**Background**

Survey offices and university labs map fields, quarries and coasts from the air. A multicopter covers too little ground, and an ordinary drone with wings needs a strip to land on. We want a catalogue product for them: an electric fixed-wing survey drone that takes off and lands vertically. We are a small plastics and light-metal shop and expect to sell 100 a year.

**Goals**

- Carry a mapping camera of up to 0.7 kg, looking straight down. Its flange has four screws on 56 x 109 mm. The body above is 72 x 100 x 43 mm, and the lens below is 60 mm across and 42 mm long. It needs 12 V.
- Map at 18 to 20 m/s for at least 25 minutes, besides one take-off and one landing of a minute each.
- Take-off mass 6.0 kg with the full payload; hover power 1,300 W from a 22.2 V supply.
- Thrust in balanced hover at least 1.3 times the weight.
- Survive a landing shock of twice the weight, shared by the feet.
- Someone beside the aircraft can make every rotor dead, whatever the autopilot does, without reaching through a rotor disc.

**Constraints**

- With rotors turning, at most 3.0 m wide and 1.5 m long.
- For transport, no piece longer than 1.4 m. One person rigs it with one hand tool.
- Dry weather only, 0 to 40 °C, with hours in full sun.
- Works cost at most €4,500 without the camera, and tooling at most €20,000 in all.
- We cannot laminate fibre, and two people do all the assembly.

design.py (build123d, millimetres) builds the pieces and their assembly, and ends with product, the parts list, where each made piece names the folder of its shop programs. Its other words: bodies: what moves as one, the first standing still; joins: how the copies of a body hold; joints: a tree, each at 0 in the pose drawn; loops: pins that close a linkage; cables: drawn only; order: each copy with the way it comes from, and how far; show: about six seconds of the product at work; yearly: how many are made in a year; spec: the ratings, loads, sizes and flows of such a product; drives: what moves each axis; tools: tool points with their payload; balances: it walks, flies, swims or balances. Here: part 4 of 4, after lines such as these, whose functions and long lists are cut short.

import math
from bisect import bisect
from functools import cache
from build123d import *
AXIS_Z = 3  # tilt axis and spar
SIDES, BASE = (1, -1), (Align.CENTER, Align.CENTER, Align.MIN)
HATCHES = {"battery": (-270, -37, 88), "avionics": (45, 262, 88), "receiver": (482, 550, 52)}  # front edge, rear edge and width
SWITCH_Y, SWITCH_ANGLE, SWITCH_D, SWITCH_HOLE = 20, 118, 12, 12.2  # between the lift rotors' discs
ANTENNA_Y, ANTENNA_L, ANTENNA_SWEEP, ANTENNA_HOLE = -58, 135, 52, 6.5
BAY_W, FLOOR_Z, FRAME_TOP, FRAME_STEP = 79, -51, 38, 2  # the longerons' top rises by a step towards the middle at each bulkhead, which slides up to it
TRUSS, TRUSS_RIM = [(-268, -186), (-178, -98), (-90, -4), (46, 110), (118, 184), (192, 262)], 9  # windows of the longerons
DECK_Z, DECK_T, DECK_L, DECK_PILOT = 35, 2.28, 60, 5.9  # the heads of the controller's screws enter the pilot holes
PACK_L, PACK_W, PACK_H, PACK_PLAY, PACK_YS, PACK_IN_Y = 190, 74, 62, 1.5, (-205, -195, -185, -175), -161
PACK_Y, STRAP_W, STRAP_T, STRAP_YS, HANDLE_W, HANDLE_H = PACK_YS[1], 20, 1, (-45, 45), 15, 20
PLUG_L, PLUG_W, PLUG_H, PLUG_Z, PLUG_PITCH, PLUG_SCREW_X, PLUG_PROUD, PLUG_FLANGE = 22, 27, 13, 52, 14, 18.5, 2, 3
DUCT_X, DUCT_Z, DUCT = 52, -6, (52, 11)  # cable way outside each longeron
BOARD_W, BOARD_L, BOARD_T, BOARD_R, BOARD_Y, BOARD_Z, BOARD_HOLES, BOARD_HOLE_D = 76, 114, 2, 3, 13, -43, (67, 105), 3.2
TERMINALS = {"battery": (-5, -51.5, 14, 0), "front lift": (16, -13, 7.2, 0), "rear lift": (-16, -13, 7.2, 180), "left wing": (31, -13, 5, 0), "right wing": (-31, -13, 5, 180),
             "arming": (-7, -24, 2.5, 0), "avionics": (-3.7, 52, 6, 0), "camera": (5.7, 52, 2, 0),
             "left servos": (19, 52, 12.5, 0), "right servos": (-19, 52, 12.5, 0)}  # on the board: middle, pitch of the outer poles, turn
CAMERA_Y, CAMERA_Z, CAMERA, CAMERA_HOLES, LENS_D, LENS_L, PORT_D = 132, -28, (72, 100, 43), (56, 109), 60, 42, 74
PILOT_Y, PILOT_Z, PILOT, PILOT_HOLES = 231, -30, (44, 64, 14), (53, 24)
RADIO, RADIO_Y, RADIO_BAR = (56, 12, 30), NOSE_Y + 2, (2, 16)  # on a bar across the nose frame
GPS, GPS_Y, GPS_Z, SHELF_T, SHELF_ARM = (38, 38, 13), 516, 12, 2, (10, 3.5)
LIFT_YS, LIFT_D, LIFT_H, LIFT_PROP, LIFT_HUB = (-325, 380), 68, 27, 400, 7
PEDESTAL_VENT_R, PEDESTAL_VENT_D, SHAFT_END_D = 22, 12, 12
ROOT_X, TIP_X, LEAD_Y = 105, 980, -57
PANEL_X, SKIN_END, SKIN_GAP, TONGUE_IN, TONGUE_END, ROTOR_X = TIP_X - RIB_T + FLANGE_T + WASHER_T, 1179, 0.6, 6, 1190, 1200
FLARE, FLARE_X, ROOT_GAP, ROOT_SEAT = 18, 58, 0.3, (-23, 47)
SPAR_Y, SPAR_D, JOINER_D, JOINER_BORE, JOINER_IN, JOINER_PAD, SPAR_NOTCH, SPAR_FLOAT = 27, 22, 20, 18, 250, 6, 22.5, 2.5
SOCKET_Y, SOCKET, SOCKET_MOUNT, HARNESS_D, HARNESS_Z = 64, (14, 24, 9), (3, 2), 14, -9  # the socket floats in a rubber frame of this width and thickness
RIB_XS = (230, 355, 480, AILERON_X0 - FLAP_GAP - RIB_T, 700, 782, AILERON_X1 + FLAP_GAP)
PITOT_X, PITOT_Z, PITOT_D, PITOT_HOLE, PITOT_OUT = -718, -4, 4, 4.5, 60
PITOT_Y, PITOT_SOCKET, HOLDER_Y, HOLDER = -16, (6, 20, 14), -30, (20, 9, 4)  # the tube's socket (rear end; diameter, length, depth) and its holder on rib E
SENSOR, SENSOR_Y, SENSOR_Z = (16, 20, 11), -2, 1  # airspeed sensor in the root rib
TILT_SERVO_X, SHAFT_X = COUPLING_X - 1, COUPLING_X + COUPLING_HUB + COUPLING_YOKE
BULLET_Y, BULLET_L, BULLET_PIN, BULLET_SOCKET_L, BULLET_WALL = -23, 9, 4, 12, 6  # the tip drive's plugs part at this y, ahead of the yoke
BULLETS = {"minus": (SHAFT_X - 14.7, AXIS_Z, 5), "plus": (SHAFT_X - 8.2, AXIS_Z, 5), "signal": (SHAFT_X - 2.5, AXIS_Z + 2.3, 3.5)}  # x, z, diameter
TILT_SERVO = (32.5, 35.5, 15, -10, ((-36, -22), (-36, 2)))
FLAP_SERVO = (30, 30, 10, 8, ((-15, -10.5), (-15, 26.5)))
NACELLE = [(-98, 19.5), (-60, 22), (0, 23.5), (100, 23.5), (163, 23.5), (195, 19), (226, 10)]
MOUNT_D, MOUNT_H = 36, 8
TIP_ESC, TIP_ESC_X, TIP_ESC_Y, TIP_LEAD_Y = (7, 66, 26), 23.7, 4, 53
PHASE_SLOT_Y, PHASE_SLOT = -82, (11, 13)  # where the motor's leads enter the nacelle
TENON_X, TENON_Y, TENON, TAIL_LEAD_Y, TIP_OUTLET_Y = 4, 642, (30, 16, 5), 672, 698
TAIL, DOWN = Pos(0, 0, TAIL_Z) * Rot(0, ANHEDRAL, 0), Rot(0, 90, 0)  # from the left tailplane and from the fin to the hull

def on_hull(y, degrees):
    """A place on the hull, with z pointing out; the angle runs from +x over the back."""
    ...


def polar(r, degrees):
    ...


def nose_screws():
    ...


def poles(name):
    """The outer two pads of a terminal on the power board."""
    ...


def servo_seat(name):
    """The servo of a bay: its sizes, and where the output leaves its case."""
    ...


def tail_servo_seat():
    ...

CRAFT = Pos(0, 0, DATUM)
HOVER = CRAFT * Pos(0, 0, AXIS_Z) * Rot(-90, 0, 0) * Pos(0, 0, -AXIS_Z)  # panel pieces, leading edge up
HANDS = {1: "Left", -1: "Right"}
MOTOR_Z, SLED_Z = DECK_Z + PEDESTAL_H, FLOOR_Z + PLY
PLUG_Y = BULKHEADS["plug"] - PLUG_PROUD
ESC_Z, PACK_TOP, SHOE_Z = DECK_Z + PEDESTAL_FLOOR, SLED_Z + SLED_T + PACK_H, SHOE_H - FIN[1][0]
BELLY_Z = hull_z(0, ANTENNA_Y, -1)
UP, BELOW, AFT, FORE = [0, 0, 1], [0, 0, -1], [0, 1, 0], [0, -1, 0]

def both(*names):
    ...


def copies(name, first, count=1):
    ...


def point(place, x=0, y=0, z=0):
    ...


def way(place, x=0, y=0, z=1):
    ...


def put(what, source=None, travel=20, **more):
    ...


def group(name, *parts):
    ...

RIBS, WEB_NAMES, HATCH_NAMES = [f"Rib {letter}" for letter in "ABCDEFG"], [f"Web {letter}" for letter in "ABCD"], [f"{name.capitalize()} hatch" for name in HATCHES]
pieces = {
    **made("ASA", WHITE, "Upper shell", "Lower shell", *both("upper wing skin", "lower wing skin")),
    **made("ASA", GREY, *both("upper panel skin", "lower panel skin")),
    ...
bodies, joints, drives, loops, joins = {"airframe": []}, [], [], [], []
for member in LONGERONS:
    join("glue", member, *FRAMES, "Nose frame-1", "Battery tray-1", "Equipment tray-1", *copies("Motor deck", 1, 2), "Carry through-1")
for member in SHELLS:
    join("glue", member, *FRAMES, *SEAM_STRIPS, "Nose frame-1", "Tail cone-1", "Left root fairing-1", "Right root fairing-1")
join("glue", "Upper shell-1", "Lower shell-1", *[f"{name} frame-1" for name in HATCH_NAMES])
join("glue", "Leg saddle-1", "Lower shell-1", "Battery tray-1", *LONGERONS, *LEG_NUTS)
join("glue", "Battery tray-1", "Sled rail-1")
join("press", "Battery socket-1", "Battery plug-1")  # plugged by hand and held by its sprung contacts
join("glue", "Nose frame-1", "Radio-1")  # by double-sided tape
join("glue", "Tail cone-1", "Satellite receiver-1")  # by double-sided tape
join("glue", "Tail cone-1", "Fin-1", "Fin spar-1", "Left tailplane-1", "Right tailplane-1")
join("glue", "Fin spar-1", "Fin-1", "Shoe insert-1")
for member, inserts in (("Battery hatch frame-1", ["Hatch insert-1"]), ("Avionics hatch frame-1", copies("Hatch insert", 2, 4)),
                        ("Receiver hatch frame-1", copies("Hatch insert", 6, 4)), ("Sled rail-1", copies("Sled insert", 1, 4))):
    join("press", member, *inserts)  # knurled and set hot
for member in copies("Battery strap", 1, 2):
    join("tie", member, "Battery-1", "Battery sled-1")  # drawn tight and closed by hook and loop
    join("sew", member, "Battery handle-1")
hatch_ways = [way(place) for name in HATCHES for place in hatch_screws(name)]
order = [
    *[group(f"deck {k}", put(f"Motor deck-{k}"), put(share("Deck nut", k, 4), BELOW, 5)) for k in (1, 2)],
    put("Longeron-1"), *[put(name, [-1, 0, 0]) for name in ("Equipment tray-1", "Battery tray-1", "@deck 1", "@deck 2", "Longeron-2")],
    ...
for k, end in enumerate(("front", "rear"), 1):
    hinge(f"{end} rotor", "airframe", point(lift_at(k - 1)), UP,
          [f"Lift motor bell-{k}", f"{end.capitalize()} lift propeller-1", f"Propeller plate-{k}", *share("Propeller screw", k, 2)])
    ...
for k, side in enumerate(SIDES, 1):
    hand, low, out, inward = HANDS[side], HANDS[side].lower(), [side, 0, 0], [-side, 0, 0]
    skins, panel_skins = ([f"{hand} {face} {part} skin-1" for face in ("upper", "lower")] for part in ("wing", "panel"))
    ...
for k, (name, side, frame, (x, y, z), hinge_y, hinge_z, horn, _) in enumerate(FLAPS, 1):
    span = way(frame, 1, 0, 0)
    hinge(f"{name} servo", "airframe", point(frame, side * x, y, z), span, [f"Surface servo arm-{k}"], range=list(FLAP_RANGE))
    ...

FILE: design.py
order += [
    put("Wing joiner-1", [1, 0, 0], 470), put("@left wing", [1, 0, 0], 260), put("@right wing", [-1, 0, 0], 260), put(copies("Wing lock screw", 1, 2), BELOW),
    put("Camera-1", UP, 160), put(copies("Equipment screw", 3, 4), UP, 120), put([f"{name}-1" for name in HATCH_NAMES[1:]], UP), *[put(f"Hatch screw-{n}", w, 10) for n, w in enumerate(hatch_ways[1:], 1)],
    put("Nose cover-1", FORE), *[put(f"Nose screw-{n}", way(place), 10) for n, place in enumerate(nose_screws(), 1)],
    put(["Front lift propeller-1", "Rear lift propeller-1", "Left tip propeller-1", "Right tip propeller-1"], UP),
    put([*copies("Propeller plate", 1, 2), *both("cone nut-1")], UP), put(copies("Propeller screw", 1, 4), UP),
    # The pack is strapped to its sled on the bench, and goes in last, with the arming switch off
    group("pack", put("Battery sled-1"), put("Battery-1", UP), put(copies("Battery strap", 1, 2), in_place="tied"), put("Battery handle-1", UP)),
    put("@pack", path=[[0, PACK_IN_Y - PACK_Y, 0], [0, 0, 135]]), put("Sled screw-1", UP, 100), put("Battery plug-1", path=[[0, -38, 0], [0, 0, 40]]),
    put("Battery hatch-1", turn={"at": point(CRAFT * on_hull(HATCHES["battery"][0], 90)), "axis": [1, 0, 0], "angle": 1.5}, path=[[0, 5, 0.2], [0, 0, 30]]), put("Hatch knob-1", hatch_ways[0], 10)]

# Rails, all from the 22.2 V pack through its 150 A fuse, the battery plug (which isolates them), 8 mm2 leads and the shunt of the power board
#   22.2 V, 128 A peak, returning through the board's motor switch: two lift controllers (48 A each, 60 A fuse, XT60, 4 mm2) and two tip controllers
#       (16 A each, 25 A fuse, XT30, wing plug, bullets in the tilt bay, 2 mm2 through the tilt shaft); three phase leads run from each controller to its motor,
#       and a two-core lead from the autopilot to each controller's opto-isolated input; the controllers also brake the motors
#   7.4 V, two rails of 5 A, one for each side, on six-pole plugs: a tilt servo (2 A stalled, 2.5 A fuse), an aileron and an elevator servo (0.6 A, 1 A fuse each), 3.2 A in all;
#       each servo has its own angle sensor, and a signal lead from the autopilot
#   5 V, 1.2 A: the autopilot, with the shunt's reading, and from there radio, satellite receiver and airspeed sensor
#   12 V, 0.7 A: the camera, which the autopilot triggers
# The arming switch feeds the motor switch's gates: off, or with its lead broken, all four controllers are dead whatever the autopilot does; a radio command also stops them
# Leads part at plugs on boards and units, under each motor plate, in each servo bay and in the tail cone, and are tied to the frame and sleeved at edges; those plugs, ties and sleeves are left out
RED, DARK, SIGNAL = "red rubber", "black rubber", "grey rubber"
POLES = ((-1, DARK), (1, RED))
PACK_LEAD, LIFT_LEAD, TIP_LEAD, SERVO_CORE = 6.3, 4.6, 3.1, 1.2
cables = []


def lead(d, finish, *corners):
    """A cable through corners, which are rounded to three diameters; a corner is a point of the airframe, or (body, point)."""
    names, points = zip(*[(c[0], Vector(c[1])) if isinstance(c[0], str) else ("airframe", Vector(point(CRAFT, *c))) for c in corners])
    ways = [(q - p).normalized() for p, q in zip(points, points[1:])]
    through = [(names[0], points[0], ways[0])]
    for name, here, before, after in zip(names[1:], points[1:], ways, ways[1:]):
        back = 3.1 * d * math.tan(math.radians(before.get_angle(after) / 2))
        through += [(name, here - before * back, before), (name, here + after * back, after)]
    through.append((names[-1], points[-1], ways[-1]))
    cables.append({"d": d, "finish": finish, "through": [[name, [round(v, 2) for v in p], [round(v, 4) for v in w]] for name, p, w in through]})


def servo_lead(*corners):
    for dz, colour in ((-SERVO_CORE, "brown rubber"), (0, RED), (SERVO_CORE, "orange rubber")):
        lead(SERVO_CORE, colour, *[(x, y, z + dz) for x, y, z in corners])


def riser(name, z, pole=0):
    """Up from a terminal of the power board to z; pole is -1 or 1 for one of its outer pads."""
    x, y = poles(name)[pole > 0] if pole else TERMINALS[name][:2]
    return (x, BOARD_Y + y, BOARD_Z + BOARD_T), (x, BOARD_Y + y, z)


PILOT_X, PILOT_FRONT, PILOT_REAR, PORT_Z = PILOT[0] / 2, PILOT_Y - PILOT[1] / 2, PILOT_Y + PILOT[1] / 2, PILOT_Z + 8
RUN_Z, (FRONT_Y, REAR_Y) = 2, LIFT_YS
FEED_X, FEED_Y, PHASE_X, SIGNAL_X, SIGNAL_Y = 9.5, 9.6, -8, 2, 10.5  # where leads leave the underside of a lift controller
NOSE_OUT, TAIL_OUT = TRUSS[0][0] + 26, TRUSS[-1][1] - 26  # where leads pass the first and last windows


def from_pilot(side, y, x=DUCT_X):
    return (side * PILOT_X, PILOT_Y + y, PORT_Z), (side * x, PILOT_Y + y, PORT_Z)


def to_radio(z):
    return (-DUCT_X, NOSE_OUT, z), (3 - DUCT_X, RADIO_Y, z), (-RADIO[0] / 2, RADIO_Y, z)


def to_front_controller(duct, x, y, z):
    """Along the left longeron, in by its front window ahead of the pack, and up."""
    return (duct, NOSE_OUT, z), (duct, FRONT_Y + y, z), (x, FRONT_Y + y, z), (x, FRONT_Y + y, ESC_Z)


def to_rear_controller(x, y, z):
    return (x, REAR_Y - 34, z), (x, REAR_Y - y, z), (x, REAR_Y - y, ESC_Z)


for pole, colour in POLES:
    x, z, low, tail = -pole * PLUG_PITCH / 2, RUN_Z + 4 * pole, 2.4 * pole - 19.5, PACK_Y + PACK_L / 2 - 12
    lead(PACK_LEAD, colour, (x, PLUG_Y - PLUG_L, PLUG_Z), (x, tail, PLUG_Z), (x, tail, PACK_TOP))
    lead(PACK_LEAD, colour, (x, PLUG_Y + PLUG_L, PLUG_Z), (x, PLUG_Y + 42, PLUG_Z), (x, PLUG_Y + 42, PLUG_Z - 31), *reversed(riser("battery", -16, -pole)))
    lead(LIFT_LEAD, colour, *riser("front lift", z - 12, pole), (DUCT_X, -55, z - 12), *to_front_controller(DUCT_X, FEED_X, pole * FEED_Y, z))
    lead(LIFT_LEAD, colour, *riser("rear lift", low, pole), (-DUCT_X - 5, 104, low), (-DUCT_X - 5, TAIL_OUT - 20, z - 6), (-30, TAIL_OUT + 34, z), *to_rear_controller(FEED_X, pole * FEED_Y, z))
for y in LIFT_YS:  # the phase leads loop under the deck, so that a motor lifts off far enough to unplug
    for angle in (60, 180, 300):
        dx, dy = polar(0.58 * LIFT_LEAD, angle)
        x, low = PEDESTAL_VENT_R + dx, DECK_Z - 18 - dx
        lead(LIFT_LEAD, DARK, (PHASE_X - max(-dx, 0) / 2, y + 2 * dy, ESC_Z), (PHASE_X - max(-dx, 0) / 2, y + 2 * dy, low), (x + max(-dx, 0) / 2, y + dy, low), (x, y + dy, MOTOR_Z))
lead(1.6, SIGNAL, *from_pilot(1, -14, DUCT_X - 4), (DUCT_X - 3, BOARD_Y, RUN_Z - 22), *to_front_controller(DUCT_X - 3, SIGNAL_X, SIGNAL_Y, RUN_Z - 10))
lead(1.6, SIGNAL, (17, PILOT_REAR, PORT_Z), (17, PILOT_REAR + 20, PORT_Z), *to_rear_controller(SIGNAL_X, SIGNAL_Y, RUN_Z - 10))
lead(3, SIGNAL, *riser("avionics", -25), (5 - DUCT_X, 73, -25), *reversed(from_pilot(-1, -16, DUCT_X - 5)))

lead(2.2, RED, *riser("camera", -15), (TERMINALS["camera"][0], CAMERA_Y - CAMERA[1] / 2, -15))
lead(2, SIGNAL, (0, PILOT_FRONT, PORT_Z), (0, CAMERA_Y + CAMERA[1] / 2, PORT_Z))
lead(2.4, SIGNAL, *from_pilot(-1, 12), (-DUCT_X, BOARD_Y, -27), *to_radio(0))
lead(2, DARK, *reversed(to_radio(-10)), (4 - DUCT_X, -150, -25), (5 - DUCT_X, -110, FLOOR_Z - 4), (0, ANTENNA_Y, FLOOR_Z - 8), (0, ANTENNA_Y, BELLY_Z + 7))
lead(2.6, SIGNAL, (-14, PILOT_REAR, PORT_Z), (-14, REAR_Y - 40, PORT_Z), (-14, GPS_Y - 50, GPS_Z + 6), (-14, GPS_Y - GPS[1] / 2, GPS_Z + 6))
switch = on_hull(SWITCH_Y, SWITCH_ANGLE)
for pole, colour in POLES:
    lead(1.4, colour, *[point(Pos(0, 2 * pole, 0) * switch, z=z) for z in (-18, -26)], (-24, 2 * pole - 11, 10), *reversed(riser("arming", -26, pole)))

SOCKET_X, PLUG_X, NOSE_RUN, UNDER_SPAR = ROOT_X - ROOT_GAP - SOCKET[0], ROOT_X + SOCKET[0], -41, AXIS_Z - SPAR_D / 2 - 3
TIP_X_OUT, TIP_FRONT, TIP_REAR = ROTOR_X + TIP_ESC_X + TIP_ESC[0] / 2, TIP_ESC_Y - TIP_ESC[1] / 2, TIP_ESC_Y + TIP_ESC[1] / 2


def into_fairing(y, z):
    return (74, SOCKET_Y + y, z), (83, SOCKET_Y + 2 * y, -2), (SOCKET_X, SOCKET_Y + 2 * y, -2)


def round_spar(dy, x, y, z):
    """From the wing plug under the spar, near x, to the nose of the wing."""
    return (PLUG_X, SOCKET_Y + dy, -1), (x - 12, SOCKET_Y + dy, -1), (x - 4, SPAR_Y + 14, UNDER_SPAR), (x + 4, SPAR_Y - 14, UNDER_SPAR), (x + 30, y, z)


def wire_side(side):
    hand = HANDS[side].lower()

    def fixed(*points):
        return [(side * x, y, z) for x, y, z in points]

    def tilting(frame, *points):
        return [(f"{hand} tilt", point(frame, *p)) for p in fixed(*points)]

    for pole, colour in POLES:
        y, z = -pole * TIP_LEAD / 2 - 2, HARNESS_Z - 1.5
        foot, top = riser(f"{hand} wing", z, pole)
        lead(TIP_LEAD, colour, foot, top, (top[0], SOCKET_Y + y, z), *fixed(*into_fairing(y, z)))
    lead(2.8, RED, *riser(f"{hand} servos", HARNESS_Z - 2), *fixed(*into_fairing(4, HARNESS_Z - 2)))
    lead(3.4, SIGNAL, *from_pilot(side, 3), *fixed((DUCT_X, SOCKET_Y + 1.5, HARNESS_Z + 2), *into_fairing(1.5, HARNESS_Z + 2)))
    # The tip controller's leads lie loose in the ribs as far as their sockets. From the plugs they turn into the shaft inside the coupling's open yoke, so they only twist,
    # over 320 of length; their plugs are staggered, and draw out one by one through coupling and bearings
    for n, (name, d, colour, dy, ahead) in enumerate((("minus", TIP_LEAD, DARK, TIP_LEAD / 2, 10), ("plus", TIP_LEAD, RED, -TIP_LEAD / 2, 13.2), ("signal", 1.4, SIGNAL, 0, 6))):
        (x, z, _), mouth = BULLETS[name], BULLET_Y - BULLET_SOCKET_L
        y, dz = NOSE_RUN + dy, z - AXIS_Z
        lead(d, colour, *fixed(*round_spar(3.5 * n - 10, 146 + 4 * n, y, z - 1), (RIB_XS[5] + 20, y, z), (x - 30, mouth - ahead, z), (x, mouth - ahead, z), (x, mouth, z)))
        inside = [(ROTOR_X + 5 + dz, -dz), (ROTOR_X + 5 + dz, TIP_LEAD_Y + 2 - dz), (TIP_X_OUT - dz, TIP_LEAD_Y + 2 - dz), (TIP_X_OUT - dz, TIP_REAR)]
        lead(d, colour, *fixed((x, BULLET_Y + BULLET_L, z), (x, dy, z)), *tilting(HOVER, *[(*p, AXIS_Z + dy) for p in inside]))
    for dx, dz in ((2.8, -TIP_LEAD), (4.2, 0), (2.8, TIP_LEAD)):  # along the nacelle, in by its slot and up through the motor mount
        run = [(TIP_X_OUT, TIP_FRONT), (TIP_X_OUT, TIP_FRONT - 8), (TIP_X_OUT - 3.2, -60), (TIP_X_OUT - 3.2, PHASE_SLOT_Y), (ROTOR_X + dx, PHASE_SLOT_Y), (ROTOR_X + dx, NACELLE[0][0] - MOUNT_H)]
        lead(TIP_LEAD, DARK, *tilting(HOVER, *[(*p, AXIS_Z + dz) for p in run]))
    servo_lead(*fixed(*round_spar(1, 160, NOSE_RUN + 5, 5), (RIB_XS[4] + 25, NOSE_RUN + 5, 5), (RIB_XS[5] - 15, TILT_SERVO[3], 0), (TILT_SERVO_X - TILT_SERVO[0], TILT_SERVO[3], 0)))
    x, y, z = servo_seat("aileron")[1]
    servo_lead(*fixed((PLUG_X, y + FLAP_SERVO[3], z - 3), (x - FLAP_SERVO[0], y + FLAP_SERVO[3], z - 3)))
    in_tail = [point(TAIL, x, TAIL_LEAD_Y, -1) for x in (10, tail_servo_seat()[0] - FLAP_SERVO[0])]
    to_tail = [(8, REAR_Y - 40, PORT_Z), (11, REAR_Y + 60, 0), (10, TENON_Y + 14, 0), *in_tail]  # the elevator servo's supply, and its signal
    lead(2 * SERVO_CORE, RED, *riser(f"{hand} servos", -31, side), *fixed((DUCT_X - 5, 70, -31), (DUCT_X - 5, TAIL_OUT, -33), (26, TAIL_OUT + 40, -30), *to_tail))
    lead(SERVO_CORE, "orange rubber", *fixed(*[(x, y, z + 1.5 * SERVO_CORE) for x, y, z in ((8, PILOT_REAR, PORT_Z), *to_tail)]))
    if side < 0:
        back = ROOT_X + SENSOR[0]
        lead(1.6, SIGNAL, *fixed(*round_spar(5, 166, 0, 0)[:-1], (170, SENSOR_Y + 6, SENSOR_Z), (back, SENSOR_Y + 6, SENSOR_Z)))
        for dz in (-1, 1):  # silicone hoses for total and static pressure
            y, z = SENSOR_Y - 5, PITOT_Z + dz
            lead(2, "clear", (PITOT_X, PITOT_Y, z), (PITOT_X, y, z), *fixed((RIB_XS[4] - 30, y, z + 6), (back + 90, y, z + 6), (back, y, z + 6)))


for side in SIDES:
    wire_side(side)

ROTOR_WAYS = {"front rotor": 1, "rear rotor": -1, "left tip rotor": -1, "right tip rotor": 1}  # in cruise the upper tip blades move outward


def flying(lift, tip, tilt, roll=0, pitch=0, yaw=0):
    return {**{name: 360 * hand * (tip if "tip" in name else lift) for name, hand in ROTOR_WAYS.items()}, "left tilt": tilt + yaw, "right tilt": tilt - yaw,
            "left aileron servo": roll, "right aileron servo": -roll, "left elevator servo": pitch, "right elevator servo": pitch}


product = {
    "name": "Tilt-tip VTOL fixed-wing drone", "yearly": 100, "pieces": pieces, "bodies": bodies, "joins": joins, "joints": joints, "loops": loops, "drives": drives,
    "tools": [{"on": "Equipment tray-1", "at": point(CRAFT, 0, CAMERA_Y, CAMERA_Z), "payload_kg": 0.7}],  # the camera as drawn is part of this payload
    "balances": True, "order": order, "cables": cables,
    "show": [{"move": flying(2, 2, 0, yaw=14), "seconds": 1, "steady": True}, {"move": flying(4, 4, 0, yaw=-14), "seconds": 1, "steady": True},
             {"move": flying(6.25, 8, 90), "seconds": 1.8, "steady": True}, {"move": flying(6.25, 10, 90, 20, -20), "seconds": 0.7, "steady": True},
             {"move": flying(6.25, 12, 90, -20, 20), "seconds": 0.7, "steady": True}, {"move": flying(9, 15, 0), "seconds": 1.5, "steady": True}],
    "spec": {"grams": 6000, "volts": 22.2, "watts": 1300,
             "loads": [*[{"on": name, "newtons": 48, "way": UP} for name in copies("Motor plate", 1, 2)], *[{"on": name, "newtons": 12, "way": UP} for name in copies("Motor mount", 1, 2)],
                       {"joint": "left tilt", "newton_metres": 2.5}, {"joint": "right tilt", "newton_metres": 2.5}]},
}
